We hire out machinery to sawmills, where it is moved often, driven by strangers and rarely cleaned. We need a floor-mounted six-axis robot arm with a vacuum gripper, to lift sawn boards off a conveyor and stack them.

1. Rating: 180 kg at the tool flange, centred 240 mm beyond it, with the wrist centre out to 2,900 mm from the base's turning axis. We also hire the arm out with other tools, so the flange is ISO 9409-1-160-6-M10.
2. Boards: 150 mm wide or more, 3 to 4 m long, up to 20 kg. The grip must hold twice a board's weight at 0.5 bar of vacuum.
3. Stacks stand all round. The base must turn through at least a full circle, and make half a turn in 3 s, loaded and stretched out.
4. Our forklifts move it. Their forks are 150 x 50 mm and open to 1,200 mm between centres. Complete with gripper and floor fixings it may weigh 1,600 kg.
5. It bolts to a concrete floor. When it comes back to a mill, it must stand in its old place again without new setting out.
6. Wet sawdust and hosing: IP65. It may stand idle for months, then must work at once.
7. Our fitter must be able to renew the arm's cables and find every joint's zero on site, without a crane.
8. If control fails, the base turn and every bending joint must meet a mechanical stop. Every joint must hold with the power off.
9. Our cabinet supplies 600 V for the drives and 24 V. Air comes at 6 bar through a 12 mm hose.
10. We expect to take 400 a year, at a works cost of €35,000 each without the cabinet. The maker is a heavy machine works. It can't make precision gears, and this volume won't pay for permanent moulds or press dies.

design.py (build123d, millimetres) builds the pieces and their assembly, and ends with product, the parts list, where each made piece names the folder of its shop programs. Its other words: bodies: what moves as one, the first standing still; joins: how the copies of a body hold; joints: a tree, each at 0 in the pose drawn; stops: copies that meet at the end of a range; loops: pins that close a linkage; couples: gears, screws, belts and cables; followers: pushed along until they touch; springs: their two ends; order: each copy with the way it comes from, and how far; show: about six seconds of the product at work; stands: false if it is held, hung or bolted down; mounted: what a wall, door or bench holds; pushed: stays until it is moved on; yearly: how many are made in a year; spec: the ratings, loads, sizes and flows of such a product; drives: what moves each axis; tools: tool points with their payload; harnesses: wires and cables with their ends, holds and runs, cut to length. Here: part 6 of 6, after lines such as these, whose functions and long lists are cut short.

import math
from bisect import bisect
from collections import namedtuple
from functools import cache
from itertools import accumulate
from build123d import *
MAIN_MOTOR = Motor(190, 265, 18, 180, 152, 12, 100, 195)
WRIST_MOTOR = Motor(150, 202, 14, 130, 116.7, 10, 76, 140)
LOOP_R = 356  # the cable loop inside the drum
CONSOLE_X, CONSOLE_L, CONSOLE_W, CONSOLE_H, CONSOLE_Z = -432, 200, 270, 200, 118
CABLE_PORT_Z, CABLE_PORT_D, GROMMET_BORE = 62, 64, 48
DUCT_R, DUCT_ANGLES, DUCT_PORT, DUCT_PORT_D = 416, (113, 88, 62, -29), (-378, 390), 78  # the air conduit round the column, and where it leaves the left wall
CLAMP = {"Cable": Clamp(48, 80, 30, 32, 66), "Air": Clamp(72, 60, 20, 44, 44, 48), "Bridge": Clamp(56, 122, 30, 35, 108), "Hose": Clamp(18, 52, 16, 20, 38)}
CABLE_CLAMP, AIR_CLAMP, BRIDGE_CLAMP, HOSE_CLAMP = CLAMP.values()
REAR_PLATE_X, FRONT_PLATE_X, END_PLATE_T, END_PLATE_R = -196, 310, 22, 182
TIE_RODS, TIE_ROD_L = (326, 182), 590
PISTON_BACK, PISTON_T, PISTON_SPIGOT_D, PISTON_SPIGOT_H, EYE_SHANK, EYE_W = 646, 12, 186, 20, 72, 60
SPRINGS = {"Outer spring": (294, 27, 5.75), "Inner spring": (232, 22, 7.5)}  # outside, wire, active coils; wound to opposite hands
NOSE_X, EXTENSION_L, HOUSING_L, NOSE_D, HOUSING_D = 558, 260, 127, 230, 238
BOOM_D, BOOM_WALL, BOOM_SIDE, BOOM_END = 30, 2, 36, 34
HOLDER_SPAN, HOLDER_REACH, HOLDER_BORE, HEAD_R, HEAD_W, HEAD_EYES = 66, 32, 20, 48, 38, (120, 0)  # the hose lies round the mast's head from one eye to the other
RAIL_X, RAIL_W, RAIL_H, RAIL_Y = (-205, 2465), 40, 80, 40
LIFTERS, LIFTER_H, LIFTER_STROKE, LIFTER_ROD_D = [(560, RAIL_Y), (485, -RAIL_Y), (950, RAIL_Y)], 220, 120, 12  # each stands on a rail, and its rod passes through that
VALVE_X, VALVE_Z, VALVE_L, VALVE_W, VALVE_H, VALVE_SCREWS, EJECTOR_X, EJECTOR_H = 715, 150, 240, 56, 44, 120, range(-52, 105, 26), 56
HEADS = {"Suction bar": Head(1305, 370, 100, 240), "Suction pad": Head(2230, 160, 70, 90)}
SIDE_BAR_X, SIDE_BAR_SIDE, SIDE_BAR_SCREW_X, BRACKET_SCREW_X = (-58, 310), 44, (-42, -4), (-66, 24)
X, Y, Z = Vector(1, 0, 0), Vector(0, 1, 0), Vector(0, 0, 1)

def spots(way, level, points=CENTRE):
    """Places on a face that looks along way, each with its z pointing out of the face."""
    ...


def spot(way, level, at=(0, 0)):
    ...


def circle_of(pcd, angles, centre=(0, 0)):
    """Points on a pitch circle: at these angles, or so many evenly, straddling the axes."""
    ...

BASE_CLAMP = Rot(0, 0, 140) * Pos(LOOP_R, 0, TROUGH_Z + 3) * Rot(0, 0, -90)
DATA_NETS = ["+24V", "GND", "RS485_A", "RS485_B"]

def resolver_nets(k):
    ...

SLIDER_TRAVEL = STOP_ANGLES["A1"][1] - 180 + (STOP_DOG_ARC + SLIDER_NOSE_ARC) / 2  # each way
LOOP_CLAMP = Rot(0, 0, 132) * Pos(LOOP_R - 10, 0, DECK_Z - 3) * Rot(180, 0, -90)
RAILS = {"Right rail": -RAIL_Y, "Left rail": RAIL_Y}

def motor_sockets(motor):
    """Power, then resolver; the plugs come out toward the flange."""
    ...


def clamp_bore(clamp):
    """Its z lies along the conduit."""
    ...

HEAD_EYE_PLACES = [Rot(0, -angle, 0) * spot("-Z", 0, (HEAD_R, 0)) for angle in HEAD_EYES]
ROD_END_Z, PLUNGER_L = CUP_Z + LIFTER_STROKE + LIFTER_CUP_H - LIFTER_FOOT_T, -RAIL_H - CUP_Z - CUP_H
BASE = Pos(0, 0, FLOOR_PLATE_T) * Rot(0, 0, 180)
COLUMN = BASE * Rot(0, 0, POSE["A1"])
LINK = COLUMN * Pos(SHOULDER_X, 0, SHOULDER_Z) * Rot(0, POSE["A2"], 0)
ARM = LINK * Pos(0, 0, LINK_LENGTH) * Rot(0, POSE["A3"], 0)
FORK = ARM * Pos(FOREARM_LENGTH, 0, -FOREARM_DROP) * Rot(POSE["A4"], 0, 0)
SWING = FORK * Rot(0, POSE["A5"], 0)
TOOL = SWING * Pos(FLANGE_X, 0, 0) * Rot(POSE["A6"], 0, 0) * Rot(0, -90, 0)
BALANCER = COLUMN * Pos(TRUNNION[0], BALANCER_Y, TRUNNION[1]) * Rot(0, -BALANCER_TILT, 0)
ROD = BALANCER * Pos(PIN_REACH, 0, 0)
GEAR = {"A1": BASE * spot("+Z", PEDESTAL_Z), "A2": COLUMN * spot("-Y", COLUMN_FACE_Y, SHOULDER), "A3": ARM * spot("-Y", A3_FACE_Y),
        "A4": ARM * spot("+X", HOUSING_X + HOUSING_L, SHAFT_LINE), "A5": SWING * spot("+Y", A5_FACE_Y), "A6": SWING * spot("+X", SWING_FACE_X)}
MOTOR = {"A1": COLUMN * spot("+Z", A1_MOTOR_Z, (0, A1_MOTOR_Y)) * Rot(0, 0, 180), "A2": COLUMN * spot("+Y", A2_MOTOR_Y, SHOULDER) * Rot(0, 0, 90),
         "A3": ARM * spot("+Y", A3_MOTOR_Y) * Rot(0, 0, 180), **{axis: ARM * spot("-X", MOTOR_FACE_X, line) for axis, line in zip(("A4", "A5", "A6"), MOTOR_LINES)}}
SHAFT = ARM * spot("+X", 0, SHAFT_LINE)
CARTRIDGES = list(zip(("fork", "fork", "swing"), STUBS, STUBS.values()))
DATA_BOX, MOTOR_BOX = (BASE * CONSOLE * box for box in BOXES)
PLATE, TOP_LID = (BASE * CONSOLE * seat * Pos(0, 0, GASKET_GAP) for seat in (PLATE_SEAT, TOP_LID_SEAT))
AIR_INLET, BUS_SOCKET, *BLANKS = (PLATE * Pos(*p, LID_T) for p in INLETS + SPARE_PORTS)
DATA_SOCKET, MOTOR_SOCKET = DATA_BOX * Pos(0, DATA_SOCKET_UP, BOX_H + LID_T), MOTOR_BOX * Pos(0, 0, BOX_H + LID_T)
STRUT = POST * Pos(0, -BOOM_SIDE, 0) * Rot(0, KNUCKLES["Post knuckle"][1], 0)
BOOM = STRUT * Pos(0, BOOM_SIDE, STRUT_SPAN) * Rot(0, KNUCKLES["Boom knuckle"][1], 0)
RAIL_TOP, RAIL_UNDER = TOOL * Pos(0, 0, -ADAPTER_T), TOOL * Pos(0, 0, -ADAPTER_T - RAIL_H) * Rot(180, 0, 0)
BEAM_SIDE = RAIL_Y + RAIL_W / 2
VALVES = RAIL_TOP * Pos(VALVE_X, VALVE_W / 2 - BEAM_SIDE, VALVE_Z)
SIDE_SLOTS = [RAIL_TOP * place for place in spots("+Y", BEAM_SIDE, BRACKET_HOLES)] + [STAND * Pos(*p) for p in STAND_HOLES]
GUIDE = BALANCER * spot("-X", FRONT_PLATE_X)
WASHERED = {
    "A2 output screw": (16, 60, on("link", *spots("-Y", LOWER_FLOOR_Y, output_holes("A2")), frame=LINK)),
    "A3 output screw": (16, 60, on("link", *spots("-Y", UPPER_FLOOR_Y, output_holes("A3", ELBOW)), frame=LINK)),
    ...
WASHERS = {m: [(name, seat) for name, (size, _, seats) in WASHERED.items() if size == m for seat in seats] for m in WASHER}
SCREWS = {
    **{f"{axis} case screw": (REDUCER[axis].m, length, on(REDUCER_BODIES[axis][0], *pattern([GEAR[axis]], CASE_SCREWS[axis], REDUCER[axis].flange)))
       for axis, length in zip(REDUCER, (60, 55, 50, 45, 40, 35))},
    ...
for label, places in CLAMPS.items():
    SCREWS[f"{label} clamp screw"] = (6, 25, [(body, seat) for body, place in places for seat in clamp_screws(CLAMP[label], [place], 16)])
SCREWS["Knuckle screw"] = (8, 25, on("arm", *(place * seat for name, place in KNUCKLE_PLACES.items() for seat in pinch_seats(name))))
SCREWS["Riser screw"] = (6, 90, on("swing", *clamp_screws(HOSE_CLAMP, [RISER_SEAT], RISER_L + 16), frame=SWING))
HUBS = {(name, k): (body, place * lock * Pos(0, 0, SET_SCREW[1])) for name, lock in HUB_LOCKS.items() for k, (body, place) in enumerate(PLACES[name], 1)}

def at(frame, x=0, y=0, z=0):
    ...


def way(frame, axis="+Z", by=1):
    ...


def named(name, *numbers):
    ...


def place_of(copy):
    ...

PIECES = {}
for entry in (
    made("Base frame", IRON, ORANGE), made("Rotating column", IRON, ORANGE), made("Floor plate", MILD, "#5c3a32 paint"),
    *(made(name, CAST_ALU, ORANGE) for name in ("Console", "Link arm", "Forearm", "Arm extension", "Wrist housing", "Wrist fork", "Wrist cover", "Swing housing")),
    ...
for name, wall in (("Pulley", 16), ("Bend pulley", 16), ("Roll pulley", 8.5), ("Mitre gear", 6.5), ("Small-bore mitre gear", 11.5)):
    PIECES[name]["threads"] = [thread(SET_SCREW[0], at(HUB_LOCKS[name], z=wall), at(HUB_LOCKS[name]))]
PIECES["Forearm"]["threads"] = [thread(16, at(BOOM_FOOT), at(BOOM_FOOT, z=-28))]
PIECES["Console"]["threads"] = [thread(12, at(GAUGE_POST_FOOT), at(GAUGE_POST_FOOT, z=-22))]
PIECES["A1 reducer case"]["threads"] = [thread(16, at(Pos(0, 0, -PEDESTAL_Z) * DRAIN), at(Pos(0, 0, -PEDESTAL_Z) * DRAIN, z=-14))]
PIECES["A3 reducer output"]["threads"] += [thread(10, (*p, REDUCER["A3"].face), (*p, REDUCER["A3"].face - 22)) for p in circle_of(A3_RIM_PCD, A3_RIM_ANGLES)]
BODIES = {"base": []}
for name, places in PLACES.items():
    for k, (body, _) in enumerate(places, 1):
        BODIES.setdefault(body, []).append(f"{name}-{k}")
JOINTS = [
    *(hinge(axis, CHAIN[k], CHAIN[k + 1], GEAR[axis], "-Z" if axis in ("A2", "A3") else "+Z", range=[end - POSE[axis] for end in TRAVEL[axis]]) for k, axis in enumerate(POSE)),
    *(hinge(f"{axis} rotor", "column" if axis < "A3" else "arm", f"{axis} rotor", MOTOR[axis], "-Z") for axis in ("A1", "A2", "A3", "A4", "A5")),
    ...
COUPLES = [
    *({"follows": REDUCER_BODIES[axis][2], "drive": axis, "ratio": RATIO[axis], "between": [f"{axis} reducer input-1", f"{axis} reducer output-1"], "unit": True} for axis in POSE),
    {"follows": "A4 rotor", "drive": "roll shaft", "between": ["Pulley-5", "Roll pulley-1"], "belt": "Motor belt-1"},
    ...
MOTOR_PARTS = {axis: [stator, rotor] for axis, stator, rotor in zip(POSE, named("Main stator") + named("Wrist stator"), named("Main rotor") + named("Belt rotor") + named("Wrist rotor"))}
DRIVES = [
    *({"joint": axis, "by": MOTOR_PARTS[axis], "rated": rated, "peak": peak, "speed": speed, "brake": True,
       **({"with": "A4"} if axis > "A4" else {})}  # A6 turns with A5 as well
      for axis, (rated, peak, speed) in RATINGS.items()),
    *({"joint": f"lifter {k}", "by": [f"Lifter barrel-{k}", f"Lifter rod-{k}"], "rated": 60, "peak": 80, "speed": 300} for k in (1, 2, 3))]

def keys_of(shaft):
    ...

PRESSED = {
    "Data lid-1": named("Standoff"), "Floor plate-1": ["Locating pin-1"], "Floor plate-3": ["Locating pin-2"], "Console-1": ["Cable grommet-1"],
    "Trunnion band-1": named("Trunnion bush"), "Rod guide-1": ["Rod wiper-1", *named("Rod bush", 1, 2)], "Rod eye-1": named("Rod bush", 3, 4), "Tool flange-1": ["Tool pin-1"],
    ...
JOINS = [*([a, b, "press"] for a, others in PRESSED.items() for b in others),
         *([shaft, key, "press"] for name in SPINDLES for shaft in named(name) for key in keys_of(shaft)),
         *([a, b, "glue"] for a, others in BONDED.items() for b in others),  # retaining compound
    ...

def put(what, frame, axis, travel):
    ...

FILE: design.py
def fit(name, *numbers, axis="+Z", travel=None):
    """Steps that bring these copies in along their own axis; those that come from one side share a step."""
    steps = {}
    for copy in named(name, *numbers):
        step = put([], place_of(copy), axis, travel or (SCREWS[name][1] + 2 if name in SCREWS else 40))
        steps.setdefault(tuple(round(v, 3) for v in step["from"]), step)["put"].append(copy)
    return list(steps.values())


def aside(name, steps, frame, axis, travel):
    return [{"group": name, "steps": steps}, put("@" + name, frame, axis, travel)]


def fit_bearing(size, k, axis, travel=30):
    return put([f"{size} outer ring-{k}", f"{size} inner ring-{k}"], place_of(f"{size} outer ring-{k}"), axis, travel)


def fit_reducer(axis, travel=200):
    """The pins are pressed in on the bench; that of A5 passes through the fork's cheek later."""
    steps = [put([f"{axis} reducer {part}-1" for part in ("case", "output", "input")], GEAR[axis], "+Z", travel)]
    if axis != "A5":
        steps = aside(f"{axis} reducer", [*steps, put(PRESSED[f"{axis} reducer output-1"], GEAR[axis], "+Z", 20)], GEAR[axis], "+Z", travel)
    return steps + fit(f"{axis} case screw")


def washers_of(name):
    m = WASHERED[name][0]
    return f"M{m} washer", *(k for k, (screw, _) in enumerate(WASHERS[m], 1) if screw == name)


def fit_washered(name):
    return fit(*washers_of(name), travel=14) + fit(name)


def fit_round_arm(name, *numbers, travel):
    """Each copy comes in from the side of the arm, and then along it."""
    offsets = {copy: (SHAFT.inverse() * place_of(copy)).position for copy in named(name, *numbers)}
    return [{"put": [copy], "path": [way(SHAFT, by=travel), way(SHAFT * Rot(0, 0, math.degrees(math.atan2(p.Y, p.X))), "+X", 120)]} for copy, p in offsets.items()]


def fit_keys(shaft):
    return [put(key, place_of(key), "+Z", 4) for key in keys_of(shaft)]


def fit_hub(name, k=1, axis="+Z", travel=40):
    return fit(name, k, axis=axis, travel=travel) + fit("Set screw", list(HUBS).index((name, k)) + 1, travel=22)

def fit_motor(axis):
    k, steps = int(axis[1]), [put(MOTOR_PARTS[axis], MOTOR[axis], "+Z", 320)]
    if axis < "A4":
        steps = fit("Motor seal", k) + steps
    elif axis < "A6":
        slack = [way(MOTOR[axis], by=6), way(ARM, "+Z" if axis == "A4" else "-Z", 22), way(MOTOR[axis], by=320)]  # the pulley enters the belt's loop off centre, and draws it taut
        steps = [{"group": f"{axis} motor", "steps": steps + fit_hub("Pulley", k + 1, travel=70)}, {"put": [f"@{axis} motor"], "path": slack}]
    return steps + fit(f"{axis} motor screw")


def fit_clamps(name, *numbers):
    return [step for k in numbers for step in (*fit(f"{name} clamp", k), *fit(f"{name} clamp screw", 2 * k - 1, 2 * k))]


def fit_cartridge(k):
    place = CARTRIDGES[k - 1][2]
    steps = [*fit("Bearing cartridge", k), *fit("Cartridge seal", k), *fit("Cartridge ring", k, axis="-Z", travel=70),
             *aside(f"stub {k}", [*fit("Stub shaft", k), fit_bearing("Outboard", k, "+Z", 45)], place, "+Z", 150), fit_bearing("Small", k + 3, "-Z", 45),
             *fit_keys(f"Stub shaft-{k}"), *fit_hub("Mitre gear", k + 1, "-Z")]
    return [*aside(f"cartridge {k}", steps, place, "+Z", 140), *fit("Cartridge screw", *range(4 * k - 3, 4 * k + 1)), *fit_hub("Pulley", k)]


def belt(copy):
    return {"put": [copy], "in_place": "threaded"}  # slack, through the A6 motor's opening and over its centre pulley, before any motor is on


DRIVE_SHAFTS = [
    *fit("Roll hub"), fit_bearing("Roll", 1, "-Z", 50), *fit("Needle bush", axis="-Z"), *fit_keys("Roll hub-1"), *fit_hub("Roll pulley"),
    *aside("bend hub", [*fit("Bend hub"), fit_bearing("Bend", 1, "-Z", 120), *fit("Turn bearing", 1, axis="-Z")], SHAFT, "+Z", 130), *fit_keys("Bend hub-1"), *fit_hub("Bend pulley"),
    *fit("Turn hub", travel=200), *fit_keys("Turn hub-1"), *fit("Turn shaft"), *fit("Bend shaft", travel=820), *fit("Roll shaft", travel=880)]

# The wrist is built, filled and run in on the bench, and goes on as one unit
WRIST = [
    *fit("Wrist housing"), *fit("Oil plug", 7, 8), *fit("Roll seal"),
    *aside("roll input", [*fit("Roll input"), fit_bearing("Roll", 2, "+Z", 140), *fit("Bend seal")], SHAFT, "-Z", 150), *fit_keys("Roll input-1"), *fit_reducer("A4"),
    *aside("bend input", [*fit("Bend input"), fit_bearing("Bend", 2, "+Z", 270), *fit("Turn seal"), *fit("Turn bearing", 2, axis="-Z"), *fit("Shaft bush")], SHAFT, "-Z", 280),
    fit_bearing("Small", 1, "+Z", 80), *fit("Bend spacer", travel=60), *fit_keys("Bend input-1"), *fit_hub("Mitre gear", 1, "-Z"),
    *fit("Turn input", axis="-Z", travel=420), *fit("Thrust bearing", travel=120), *fit("Turn spacer", travel=120), *fit_keys("Turn input-1"), *fit_hub("Small-bore mitre gear", 1, "-Z", 80),
    *aside("fork", [*fit("Wrist fork"), *fit("Tip bearing", axis="-Z", travel=180), *fit("Oil plug", 9, 10), *fit("Wrist buffer")], FORK, "+X", 180), *fit_washered("A4 output screw"),
    *aside("swing", [
        *fit("Swing housing"), *fit("Oil plug", 11, 12),
        *aside("A6 shaft", [*fit("A6 input shaft"), fit_bearing("Small", 3, "-Z", 50), *fit_keys("A6 input shaft-1")], SWING, "+X", 160),
        {"put": ["Mitre gear-5"], "path": [way(SWING, "-X", 32), way(SWING, "+Y", 130)]}, *fit("Set screw", list(HUBS).index(("Mitre gear", 5)) + 1),
        *fit_reducer("A6"), *fit_reducer("A5")], FORK, "+X", 260),
    *aside("A5 shaft", [*fit("A5 input shaft"), fit_bearing("Small", 2, "-Z", 110), *fit_keys("A5 input shaft-1")], FORK, "+Y", 140),
    *fit_cartridge(3), fit_bearing("Cheek", 1, "-Z", 50), *fit("Output dowel", 5), *fit_washered("A5 output screw"), *fit("Cheek seal"), *fit_hub("Pulley", 4),
    *fit_cartridge(1), *fit_cartridge(2), *fit("Bend belt"), *fit("Turn belt"),
    *({"put": [idler], "path": [way(place_of(idler), "-Y", 5), way(place_of(idler), by=30)]} for idler in named("Belt idler")), *fit("Idler screw"),
    *fit("Tool flange", axis="-Z"), *fit("A6 output screw"), *fit("Gauge cartridge", 4, 5, 6), *fit("Wrist cover"), *fit("Wrist cover screw"), *fit("Port cap", 3, 4),
    *fit("Bar spacer"), *fit("Hose bar"), *fit("Hose bar screw")]

ORDER = [
    *fit("Floor plate"), *fit("Anchor bolt"), *fit("Locating pin"), *fit("Base frame"), *fit("Foot washer"), *fit("Foot bolt", travel=70), *fit_reducer("A1"),
    *fit("Stop dog"), *fit("Dog screw"), *fit("Drain pipe", travel=70), *fit("Oil plug", 1), *fit_clamps("Cable", 1),
    put("Console-1", BASE, "-X", 50), *fit("Console screw"), *fit("Earth screw"), *fit("Cable grommet"), *fit("Gauge post"), *fit("Junction box"), *fit("Box screw"),
    *aside("column", [*fit("Rotating column"), *fit_clamps("Cable", 2), *fit("Stop pad", axis="-Z"), *fit("Trailing stop", axis="-Z"), *fit("Stop retainer", axis="-Z"),
                      *fit("Retainer screw")], COLUMN, "+Z", 200),
    *fit("A1 output screw"), *fit("Oil plug", 2, 3, 4), *fit("Gauge cartridge", 1), *fit_motor("A1"), *fit_clamps("Cable", 3, 4), *fit_clamps("Air", 1, 2, 3, 4),
    *fit_reducer("A2"), *fit("Buffer saddle", 1, 2), *fit("Buffer", 1, 2), *fit("Buffer screw", 1, 2, 3, 4, travel=50), put("Link arm-1", LINK, "-Y", 150), *fit_washered("A2 output screw"), *fit_motor("A2"),
    *fit_clamps("Cable", 5, 6), *fit("Gauge cartridge", 2, 3), *fit("Equipment screw"),
    *aside("counterbalance", [
        *fit("Front plate"), *aside("guide", [*fit("Rod guide"), *fit("Rod bush", 1, 2), *fit("Rod wiper", axis="-Z")], GUIDE, "+Z", 40), *fit("Guide screw"),
        put("Front tube-1", BALANCER, "-X", 240),
        *aside("band", [*fit("Trunnion band"), *fit("Trunnion bush", axis="-Z")], BALANCER, "-X", 40),
        put(["Outer spring-1", "Inner spring-1"], BALANCER, "-X", 500),
        *aside("piston", [*fit("Piston rod"), *fit("Piston", axis="-Z")], BALANCER, "-X", 620),  # a press holds it down until the tie rods are tight
        put("Rear tube-1", BALANCER, "-X", 200), put("Rear plate-1", BALANCER, "-X", 40), *fit("Tie rod", travel=TIE_ROD_L), *fit("Tie nut"), *fit("Blanking screw"),
        *aside("eye", [*fit("Rod eye"), *fit("Rod bush", 3, 4)], BALANCER, "+X", 40)], BALANCER, "-X", 700),
    *fit("Outer trunnion", axis="-Z", travel=60), *fit("Inner trunnion", axis="-Z", travel=80), *fit("Lever pin", axis="-Z", travel=210),
    *fit("Pin screw", 1, 2, travel=30),  # the pins go in while jacking screws in the rear plate hold the piston
    {"put": ["Pin screw-3"], "path": [way(LINK, "-Z", 50), way(LINK, "-Y", 150)]},
    *aside("forearm", [
        *fit("Forearm"), *fit("Pinion seal", axis="-Z", travel=100), *fit_reducer("A3", 260), *fit("Buffer saddle", 3, 4), *fit("Buffer", 3, 4), *fit("Buffer screw", 5, 6, 7, 8, travel=50),
        *fit("Oil plug", 5, 6), *aside("drive shafts", DRIVE_SHAFTS, ARM, "-X", 1050),
        belt("Motor belt-1"), belt("Motor belt-2"), *fit_motor("A4"), *fit_motor("A5"), *fit("Port cap", 1, 2), *fit_motor("A6"), *fit_motor("A3"),
        *fit_clamps("Cable", 7, 8), *fit("Air manifold"), *fit("Manifold screw"), *fit("Supply valve"), *fit("Supply valve screw"), *fit("Boom post")], ARM, "+Y", 150),
    *fit_washered("A3 output screw"), *fit_washered("A3 rim screw"),
    *fit("Arm extension", travel=260), *fit(*washers_of("Extension screw"), travel=EXTENSION_L), *fit("Extension screw", travel=EXTENSION_L + 30),
    *aside("wrist", WRIST, ARM, "+X", 120), *fit_round_arm("Wrist screw", travel=182),
    *fit("Post knuckle", travel=80), *aside("strut", [*fit("Strut"), *fit("Tube plug", 2, travel=16)], STRUT, "+Z", 280),
    *fit("Boom knuckle", travel=80), *fit("Boom", travel=80), *fit("Hose holder", travel=440),
    *fit("Mast knuckle", travel=80), *fit("Tube plug", 1, 3, 4, travel=16), *fit("Mast", travel=80), *fit("Knuckle screw"), *fit("Hose saddle", travel=70), *fit("Hand hole cap"),
    *fit("Cable drum", axis="+X", travel=450), *fit("Drum screw"),  # the cable set is laid before this, in the open trough
    *fit("Lid gasket"), *fit("Plate gasket"), *fit("Top gasket", travel=20), *fit("Top lid", travel=20), *fit("Top lid screw"),
    *aside("data lid", [*fit("Data lid"), *fit("Standoff"), *fit("Data socket"), *fit("Panel nut", 1, axis="-Z"), *fit("Resolver board"), *fit("Board screw")], DATA_BOX, "+Z", 60),
    *aside("motor lid", [*fit("Motor lid"), *fit("Motor socket"), *fit("Socket screw"), *fit("Socket nut"),
                         *fit("Earth bolt", 2), *fit("Contact washer", 2), *fit("Earth nut", 2)], MOTOR_BOX, "+Z", 60), *fit("Lid screw"),
    *aside("connector plate", [*fit("Connector plate"), *fit("Air inlet"), *fit("Bus socket"), *fit("Blanking plug"), *fit("Panel nut", 2, 3, 4, 5, 6, axis="-Z"),
                               *fit("Earth bolt", 1), *fit("Contact washer", 1), *fit("Earth nut", 1), *fit("Earth nut", 3)], PLATE, "+Z", 60), *fit("Plate screw"),
    *fit("Rear cover"), *fit("Rear cover screw"), *fit("Channel cover"), *fit("Channel screw"), *fit_clamps("Bridge", 1, 2),
    {"group": "left pocket", "steps": [*fit("Pocket plate", 1), put("Fork pocket-1", COLUMN, "+Y", 40)]},
    {"put": ["@left pocket"], "path": [way(COLUMN, "+Y", 4), way(COLUMN, "+Z", 60), way(COLUMN, "+Y", 100)]},
    *aside("right pocket", [*fit("Pocket plate", 2), put("Pocket spacer-1", COLUMN, "-Y", 40), put("Fork pocket-2", COLUMN, "-Y", 40)], COLUMN, "-Y", 100), *fit("Pocket screw"),
    *fit("Tool pin", axis="-Z"), *fit("Centring ring", axis="-Z"), *fit("Adapter plate", axis="-Z"), *fit("Tool screw"),
    *aside("beam", [
        put([f"{name}-1" for name in RAILS], TOOL, "+Z", 40), put(named("Slot nut"), TOOL, "-X", 2700), *fit("Tie plate"), *fit("Hanger screw"),
        *(step for k in (1, 2, 3) for step in aside(f"cylinder {k}", [
            *fit("Lifter foot", k), put([f"Lifter barrel-{k}", f"Lifter rod-{k}"], TOOL, "+Z", 110), *fit("Lifter screw", *range(4 * k - 3, 4 * k + 1))], TOOL, "+Z", 100)),
        *fit("Top screw"), *fit("Lifter cup", axis="-Z"), *fit("Valve stand"), *fit("Side bracket", axis="-Z"), *fit("Side screw", *range(1, len(SIDE_SLOTS) + 1)),
        *fit("Valve terminal"), *fit("Side bar", axis="-Z"), *fit("Side screw", *range(len(SIDE_SLOTS) + 1, len(SIDE_SLOTS) + 5)), *fit("Cup plunger"), *fit("Suction cup", axis="-Z"),
        *fit("Pad post"), put([f"{name}-1" for name in HEADS], TOOL, "-Z", 40), *fit("Post screw", travel=180), put([f"{name} foam-1" for name in HEADS], TOOL, "-Z", 20)], TOOL, "-Z", 300),
    *fit("Adapter screw"), *fit_clamps("Hose", 1, 2, 3), *fit("Hose riser"), *fit("Hose clamp", 4), *fit("Riser screw")]

# ---------------------------------------------------------------- wiring
# The controller stands in a cabinet of its own, with the six inverters, the brake outputs and the stop circuit.
#   Motor socket: 600 V to each motor (A1 to A3 18 A, A4 to A6 7 A) and 24 V 1.2 A to its brake, in one cable each. The cabinet fuses them.
#   Earth: the cabinet's conductor lands on the bolt in the connector plate. Leads bond that bolt and the motor lid's to two screws that go through the console
#   into the base, all on bare lands; the boxes sit on machined faces, bare inside the sealant. Each motor's green-yellow core bonds the link that carries it.
#   Screens: each has a contact at both ends. The motors' end on the socket's earthed frame, the resolvers' on the board's screws, and so on the lid and the data socket's shell.
#   Data socket: 24 V 0.3 A and RS-485 to J7 of the resolver board, whose J1 to J6 read the resolvers and thermistors.
#   Bus socket: 24 V 0.4 A and CAN to the gripper's ejectors and vacuum switches. Air inlet: 6 bar to the same.

def socket(copy, frame, plug, **more):
    return {"on": copy, "by": plug, "at": at(frame), "out": way(frame), "row": way(frame, "+X"), **more}


def hold(frame, place, along, **more):
    return {"at": at(frame, *place), "along": way(frame * Location(Plane(place, z_dir=along))), **more}


def clamp_holds(*labels):
    return {f"{label.lower()} {k}": hold(place_of(copy) * clamp_bore(CLAMP[label]), (0, 0, 0), Z, by=copy) for label in labels for k, copy in enumerate(named(f"{label} clamp"), 1)}


def round_base(z, *angles):
    return [at(BASE, *p, z) for p in circle_of(2 * LOOP_R, angles)]


def covered(cover, *via):
    return {"via": list(via), "cover": cover}


def cores(nets, amps, colours=("white", "brown", "green", "yellow", "grey", "pink", "blue", "red", "black")):
    return [[net, str(pin), str(pin), colour, current] for pin, (net, current, colour) in enumerate(zip(nets, amps, colours), 1)]


def motor_cables(k):
    size, d, amps = (4, 13.5, 18) if k < 4 else (1.5, 10.5, 7)
    power = cores([f"U{k}", f"V{k}", f"W{k}", "PE", f"BRAKE{k}", "0V", "SCREEN"], [amps] * 3 + [0, 1.2, 1.2, 0],
                  ["black", "brown", "grey", "green-yellow", "red 1.5 mm2", "blue 1.5 mm2", "white 1.5 mm2"])
    return [{"kind": f"6x{size} screened robot cable 600 V", "d": d, "from": f"module {k}", "to": f"power {k}", "cores": power},
            {"kind": "8x0.25 screened robot cable", "from": f"input {k}", "to": f"resolver {k}", "cores": cores(resolver_nets(k), [0.03] * 8 + [0])}]


def supply_lines(start, end, d, bore):
    return [{"kind": f"black PU hose {d}x{bore}", "d": d, "from": f"{start} air", "to": f"{end} air"},
            {"kind": "4x0.34 screened robot cable", "d": 6, "from": f"{start} bus", "to": f"{end} bus",
             "cores": cores(["SCREEN", "+24V", "GND", "CAN_H", "CAN_L"], [0, 0.4, 0.4, 0.05, 0.05], ["grey", "red", "black", "white", "blue"])}]  # pins to CiA 303-1


AXES = range(1, 7)
LOWER_RUN, UPPER_RUN = BASE_CLAMP.position.Z + CABLE_CLAMP.rise, LOOP_CLAMP.position.Z - CABLE_CLAMP.rise
COUPLING = place_of("Air manifold-1")
CABLE_SET = {
    "name": "Cable set", "after": "Hand hole cap-1",
    "ends": {**{f"module {k}": socket("Motor socket-1", MOTOR_SOCKET * spot("-Z", -16, (30 * (k % 3 - 1), 14 if k < 4 else -14)), "Mega-Fit 2x4", mm2=4, keyed=f"coding pin {k}") for k in AXES},
             **{f"input {k}": {"board": "Resolver board-1", "ref": f"J{k}", "keyed": f"marker sleeve A{k}"} for k in AXES},
             **{f"{use} {k}": socket(stator, place_of(stator) * place, "M23", keyed=f"{use} insert, marker sleeve A{k}")
                for k, stator in zip(AXES, named("Main stator") + named("Wrist stator"))
                for use, place in zip(("power", "resolver"), motor_sockets(MAIN_MOTOR if k < 4 else WRIST_MOTOR))},
             "base air": socket("Air inlet-1", AIR_INLET * spot("-Z", -22), "fitting"), "base bus": socket("Bus socket-1", BUS_SOCKET * spot("-Z", -12), "M12 5"),
             "arm air": socket("Air manifold-1", COUPLING * spot("+Y", 20, (-48, 30)), "fitting"), "arm bus": socket("Air manifold-1", COUPLING * spot("+Y", 20, (-22, 30)), "M12 5")},
    "holds": {**clamp_holds("Cable", "Air", "Bridge"),
              "port": hold(BASE, (CONSOLE_X, 0, CABLE_PORT_Z), X), "deck": hold(COLUMN, (-338, 110, 335), (-0.15, -0.8, 0.55)),
              "wall": hold(COLUMN, (DUCT_PORT[0], 205, DUCT_PORT[1]), Y),
              "post": hold(place_of("Hose holder-1"), (HOLDER_REACH, 0, 0), Y, by="Hose holder-1")},
    "runs": [*([f"module {k}", length, "port"] for k, length in zip(AXES, (245, 235, 260, 235, 225, 255))), *([f"input {k}", 255, "port"] for k in AXES),
             ["base air", 155, "port"], ["base bus", 130, "port"], covered("ties", "port", 302, *round_base(LOWER_RUN, 162), "cable 1"),
             covered("spiral", "cable 1", 1600, *round_base(LOWER_RUN, 112, 83, 54, 31), *round_base((LOWER_RUN + UPPER_RUN) / 2, 10), *round_base(UPPER_RUN, 31, 56, 82, 108), "cable 2"),
             covered("ties", "cable 2", 200, "deck"), covered("ties", "deck", 255, at(COLUMN, -332, -20, 385), "cable 3"),
             *(["deck", length, at(COLUMN, -290, 30, 440), at(COLUMN, -190, y, 470), f"{use} 1"] for use, length, y in (("power", 410, 90), ("resolver", 390, 50))),
             *(["deck", length, at(COLUMN, -320, 30, 450), at(COLUMN, -230, 130, z), at(COLUMN, -60, 215, z), at(COLUMN, 130, 190, z + 20), at(COLUMN, 270, 115, 600), f"{use} 2"]
               for use, length, z in (("power", 1045, 525), ("resolver", 1010, 545))),
             covered("conduit 36", "cable 3", 364, at(COLUMN, -205, -255, 378), "cable 4", 1000, at(COLUMN, 230, -370, 420), at(COLUMN, 340, -410, 640), at(LINK, 0, -360, 100), "cable 5",
                     715, "cable 6", 850, at(LINK, 10, -395, 1200), at(LINK, 160, -410, 1330), at(ARM, 300, -230, 140), "cable 7", 440, at(ARM, 210, 115, 160), "cable 8"),
             *(["cable 8", length, f"{use} {k}"] for use, lengths in (("power", (355, 505, 290, 370)), ("resolver", (230, 550, 305, 405))) for k, length in zip(AXES[2:], lengths)),
             covered("spiral", "deck", 390, at(COLUMN, -365, 30, 420), at(COLUMN, -385, 70, 480), at(COLUMN, -380, 150, 410), "wall"),
             covered("conduit 54", "wall", 322, at(COLUMN, -335, 345, 388), "air 1", 182, "air 2", 189, "air 3", 728, at(COLUMN, 375, 255, 380), at(COLUMN, 450, 60, 380), "air 4"),
             covered("conduit 42", "air 4", 1000, at(COLUMN, 330, -420, 420), at(COLUMN, 340, -520, 700), "bridge 1", 574, "bridge 2"),
             covered("spiral", "bridge 2", 1080, at(LINK, 40, -470, 1150), at(LINK, 300, -480, 1290), at(ARM, 490, -240, 130), "post"),
             *(["post", length, at(ARM, 420, y - 15, 195), at(ARM, 200, y + 10, 215), f"arm {line}"] for line, length, y in (("air", 540, 115), ("bus", 475, 105)))],
    "cables": [cable for k in AXES for cable in motor_cables(k)] + supply_lines("base", "arm", 12, 8)}

DATA_LEAD = {
    "name": "Data lead", "after": "Board screw-1",
    "ends": {"socket": socket("Data socket-1", DATA_SOCKET * spot("-Z", -12), "solder", pitch=3), "board": {"board": "Resolver board-1", "ref": "J7"}},
    "runs": [covered("twisted", "socket", 80, "board")],
    "wires": [[net, f"socket.{pin}", f"board.{pin}", f"AWG24 {colour}", amps] for net, pin, _, colour, amps in cores(DATA_NETS, [0.3, 0.3, 0.05, 0.05], ["red", "black", "green", "yellow"])]}


def earth_lead(name, bolt, screw, length, *via):
    def ring(copy, frame, out):
        return {"on": copy, "by": "ring M8", "at": at(place_of(copy)), "out": way(frame, out), "row": way(place_of(copy))}
    return {"name": name, "after": "Hand hole cap-1", "ends": {"cover": ring(*bolt), "base": ring(*screw)},
            "runs": [["cover", length, *via, "base"]], "wires": [["PE", "cover.1", "base.1", "10 mm2 green-yellow flex"]]}


EARTH_LEADS = [earth_lead("Base earth", ("Earth bolt-1", PLATE, "+Y"), ("Earth screw-2", BASE, "+Z"), 200),
               earth_lead("Lid earth", ("Earth bolt-2", BASE, "-X"), ("Earth screw-1", BASE, "+Z"), 245)]

# The gripper's lines are clamped on each link of the wrist, so that every loop serves one axis: the first winds round the barrel with A4,
# the second bends beside the right cheek with A5, and the third winds round the flange with A6.
GRIPPER_SET = {
    "name": "Gripper set",
    "ends": {"arm air": socket("Air manifold-1", COUPLING * spot("+Y", 20, (14, 30)), "fitting"), "arm bus": socket("Air manifold-1", COUPLING * spot("+Y", 20, (38, 30)), "M12 5"),
             "valve air": socket("Valve terminal-1", VALVES * spot("+Z", VALVE_H, (-84, -13)), "fitting"), "valve bus": socket("Valve terminal-1", VALVES * spot("+Z", VALVE_H, (-84, 13)), "M12 5")},
    "holds": {"boom": hold(BOOM, (-BOOM_D / 2 - 10, 0, 150), Z, tie="Boom-1"), **clamp_holds("Hose"),
              **{f"eye {k}": hold(place_of("Hose saddle-1") * eye, (0, 0, 0), Z, by="Hose saddle-1") for k, eye in enumerate(HEAD_EYE_PLACES, 1)}},
    "runs": [*([f"arm {line}", length, at(ARM, 300, y, 225), "boom"] for line, length, y in (("air", 505, 95), ("bus", 480, 80))),
             covered("spiral", "boom", 320, "eye 1", 113, at(place_of("Hose saddle-1"), 26, 0, 45), "eye 2"),
             covered("spiral", "eye 2", 1300, at(FORK, -400, -150, 90), at(FORK, -520, -270, -105), at(FORK, -480, -345, -230), at(FORK, -330, -260, -100), "hose 1"),
             covered("spiral", "hose 1", 520, at(FORK, -20, -390, -10), "hose 4"),
             covered("spiral", "hose 4", 1160, at(TOOL, 60, -330, 40), at(TOOL, -40, -490, 90), at(TOOL, -175, -340, 90), at(TOOL, 0, -170, 25), at(TOOL, 120, -100, 20), "hose 2"),
             covered("spiral", "hose 2", 350, "hose 3"),
             *(["hose 3", length, f"valve {line}"] for line, length in (("air", 205), ("bus", 195)))],
    "cables": supply_lines("arm", "valve", 10, 7)}


def rail_tie(rail, x):
    """On the rail's outer side."""
    return hold(RAIL_TOP, (x, math.copysign(BEAM_SIDE + 4.5, RAILS[rail]), -RAIL_H / 2), X, tie=f"{rail}-1")


RAIL_TIES = {f"tie {k}": rail_tie(*tie) for k, tie in enumerate([*(("Right rail", x) for x in (1060, 1300, 1540, 560)), ("Left rail", 640)], 1)}


def vacuum_hose(copy, inlet, ejector, *via):
    """From an ejector to one suction head."""
    return {"name": f"Hose to {copy.lower()}", "ends": {"ejector": socket("Valve terminal-1", VALVES * ejector, "fitting"), "head": socket(copy, place_of(copy) * inlet, "fitting")},
            "holds": {tie: RAIL_TIES[tie] for tie in via if isinstance(tie, str)},
            "runs": [["ejector", *via, "head"]], "cables": [{"kind": "black PU hose 8x6", "d": 8, "from": "ejector", "to": "head"}]}


OVER, UNDER = spots("+Z", VALVE_H + EJECTOR_H, [(x, 0) for x in EJECTOR_X]), spots("-Z", 0, [(x, 14) for x in EJECTOR_X])  # each ejector has both ports
VACUUM_HOSES = [
    vacuum_hose("Lifter barrel-1", spot("+Z", LIFTER_H), OVER[1], 205),
    vacuum_hose("Lifter barrel-2", spot("+X", 27, (0, 15)), UNDER[0], 220),
    vacuum_hose("Lifter barrel-3", spot("+Z", LIFTER_H), OVER[4], 255),
    vacuum_hose("Suction bar-1", spot("+Z", 0), UNDER[5], 680, at(RAIL_TOP, 900, -4, 30), at(RAIL_TOP, 1240, 0, -20)),
    vacuum_hose("Suction pad-1", spot("-X", -HEADS["Suction pad"].length / 2, (0, -22)), UNDER[6], 355, at(RAIL_TOP, 900, -66, 25), "tie 1", 242, "tie 2", 242, "tie 3",
                840, at(RAIL_TOP, 1720, -66, 20), at(RAIL_TOP, 1860, -35, 110), at(RAIL_TOP, 2000, 0, 20), at(RAIL_TOP, 2035, 0, -120)),
    vacuum_hose("Side bar-1", spot("-Y", -SIDE_BAR_SIDE, (270, 26)), UNDER[3], 280, at(RAIL_TOP, 735, 55, 35), "tie 5", 505, at(RAIL_TOP, 480, 68, -60), at(RAIL_TOP, 380, 10, -115), at(RAIL_TOP, 300, -50, -150)),
    vacuum_hose("Cup plunger-1", spot("+Y", 11, (0, PLUNGER_L - 14)), UNDER[2], 275, at(RAIL_TOP, 640, -60, 35), "tie 4", 795, at(RAIL_TOP, 80, -66, -45), at(RAIL_TOP, -60, -70, -90))]

product = {
    "name": "Six-axis board-stacking robot",
    "yearly": 400,
    "pieces": PIECES, "bodies": BODIES, "joins": JOINS, "joints": JOINTS, "couples": COUPLES, "drives": DRIVES, "order": ORDER,
    "harnesses": [CABLE_SET, DATA_LEAD, *EARTH_LEADS, GRIPPER_SET, *VACUUM_HOSES],
    "followers": [{"joint": "trailing stop", "between": ["Trailing stop-1", "Stop dog-1"], "pushed": True}],
    "stops": [{"joint": "trailing stop", "at": side * SLIDER_TRAVEL, "between": ["Trailing stop-1", pad]} for side, pad in zip((-1, 1), named("Stop pad"))],
    "loops": [{"between": ["rod", "link"], "at": at(ROD), "axis": way(ROD, "+Y")}],
    "springs": [{"copy": f"{name}-1", "from": ["balancer", at(BALANCER, FRONT_PLATE_X)], "to": ["rod", at(ROD, -PISTON_BACK)]} for name in SPRINGS],
    "tools": [{"on": "Tool flange-1", "at": at(TOOL, z=-240), "payload_kg": 140}],  # 180 kg rated, less the gripper, at the rated load centre; a board lies farther out and is far lighter
    "stands": False, "mounted": named("Floor plate") + named("Anchor bolt"),
    "spec": {"grams": 1410000, "volts": 600, "ip": 65},  # 1280 kg, with 30 kg of fork pockets, the 40 kg gripper and 60 kg of floor plates
    "show": [
        {"move": {"A2": 20, "A3": 4, "A5": -24, "lifter 1": LIFTER_STROKE, "lifter 2": LIFTER_STROKE, "lifter 3": LIFTER_STROKE}, "seconds": 1},
        {"move": {"A2": -22, "A3": -8, "A5": 30, "lifter 1": 0, "lifter 2": 0, "lifter 3": 0}, "seconds": 1},
        {"move": {"A1": -95, "A4": 25, "A6": -45}, "seconds": 1.3},
        {"move": {"A1": -185, "A2": 18, "A3": 6, "A4": 0, "A5": -24, "A6": -90}, "seconds": 1.5},
        {"move": {"A1": 0, "A2": 0, "A3": 0, "A5": 0, "A6": 0}, "seconds": 2.3}],
}
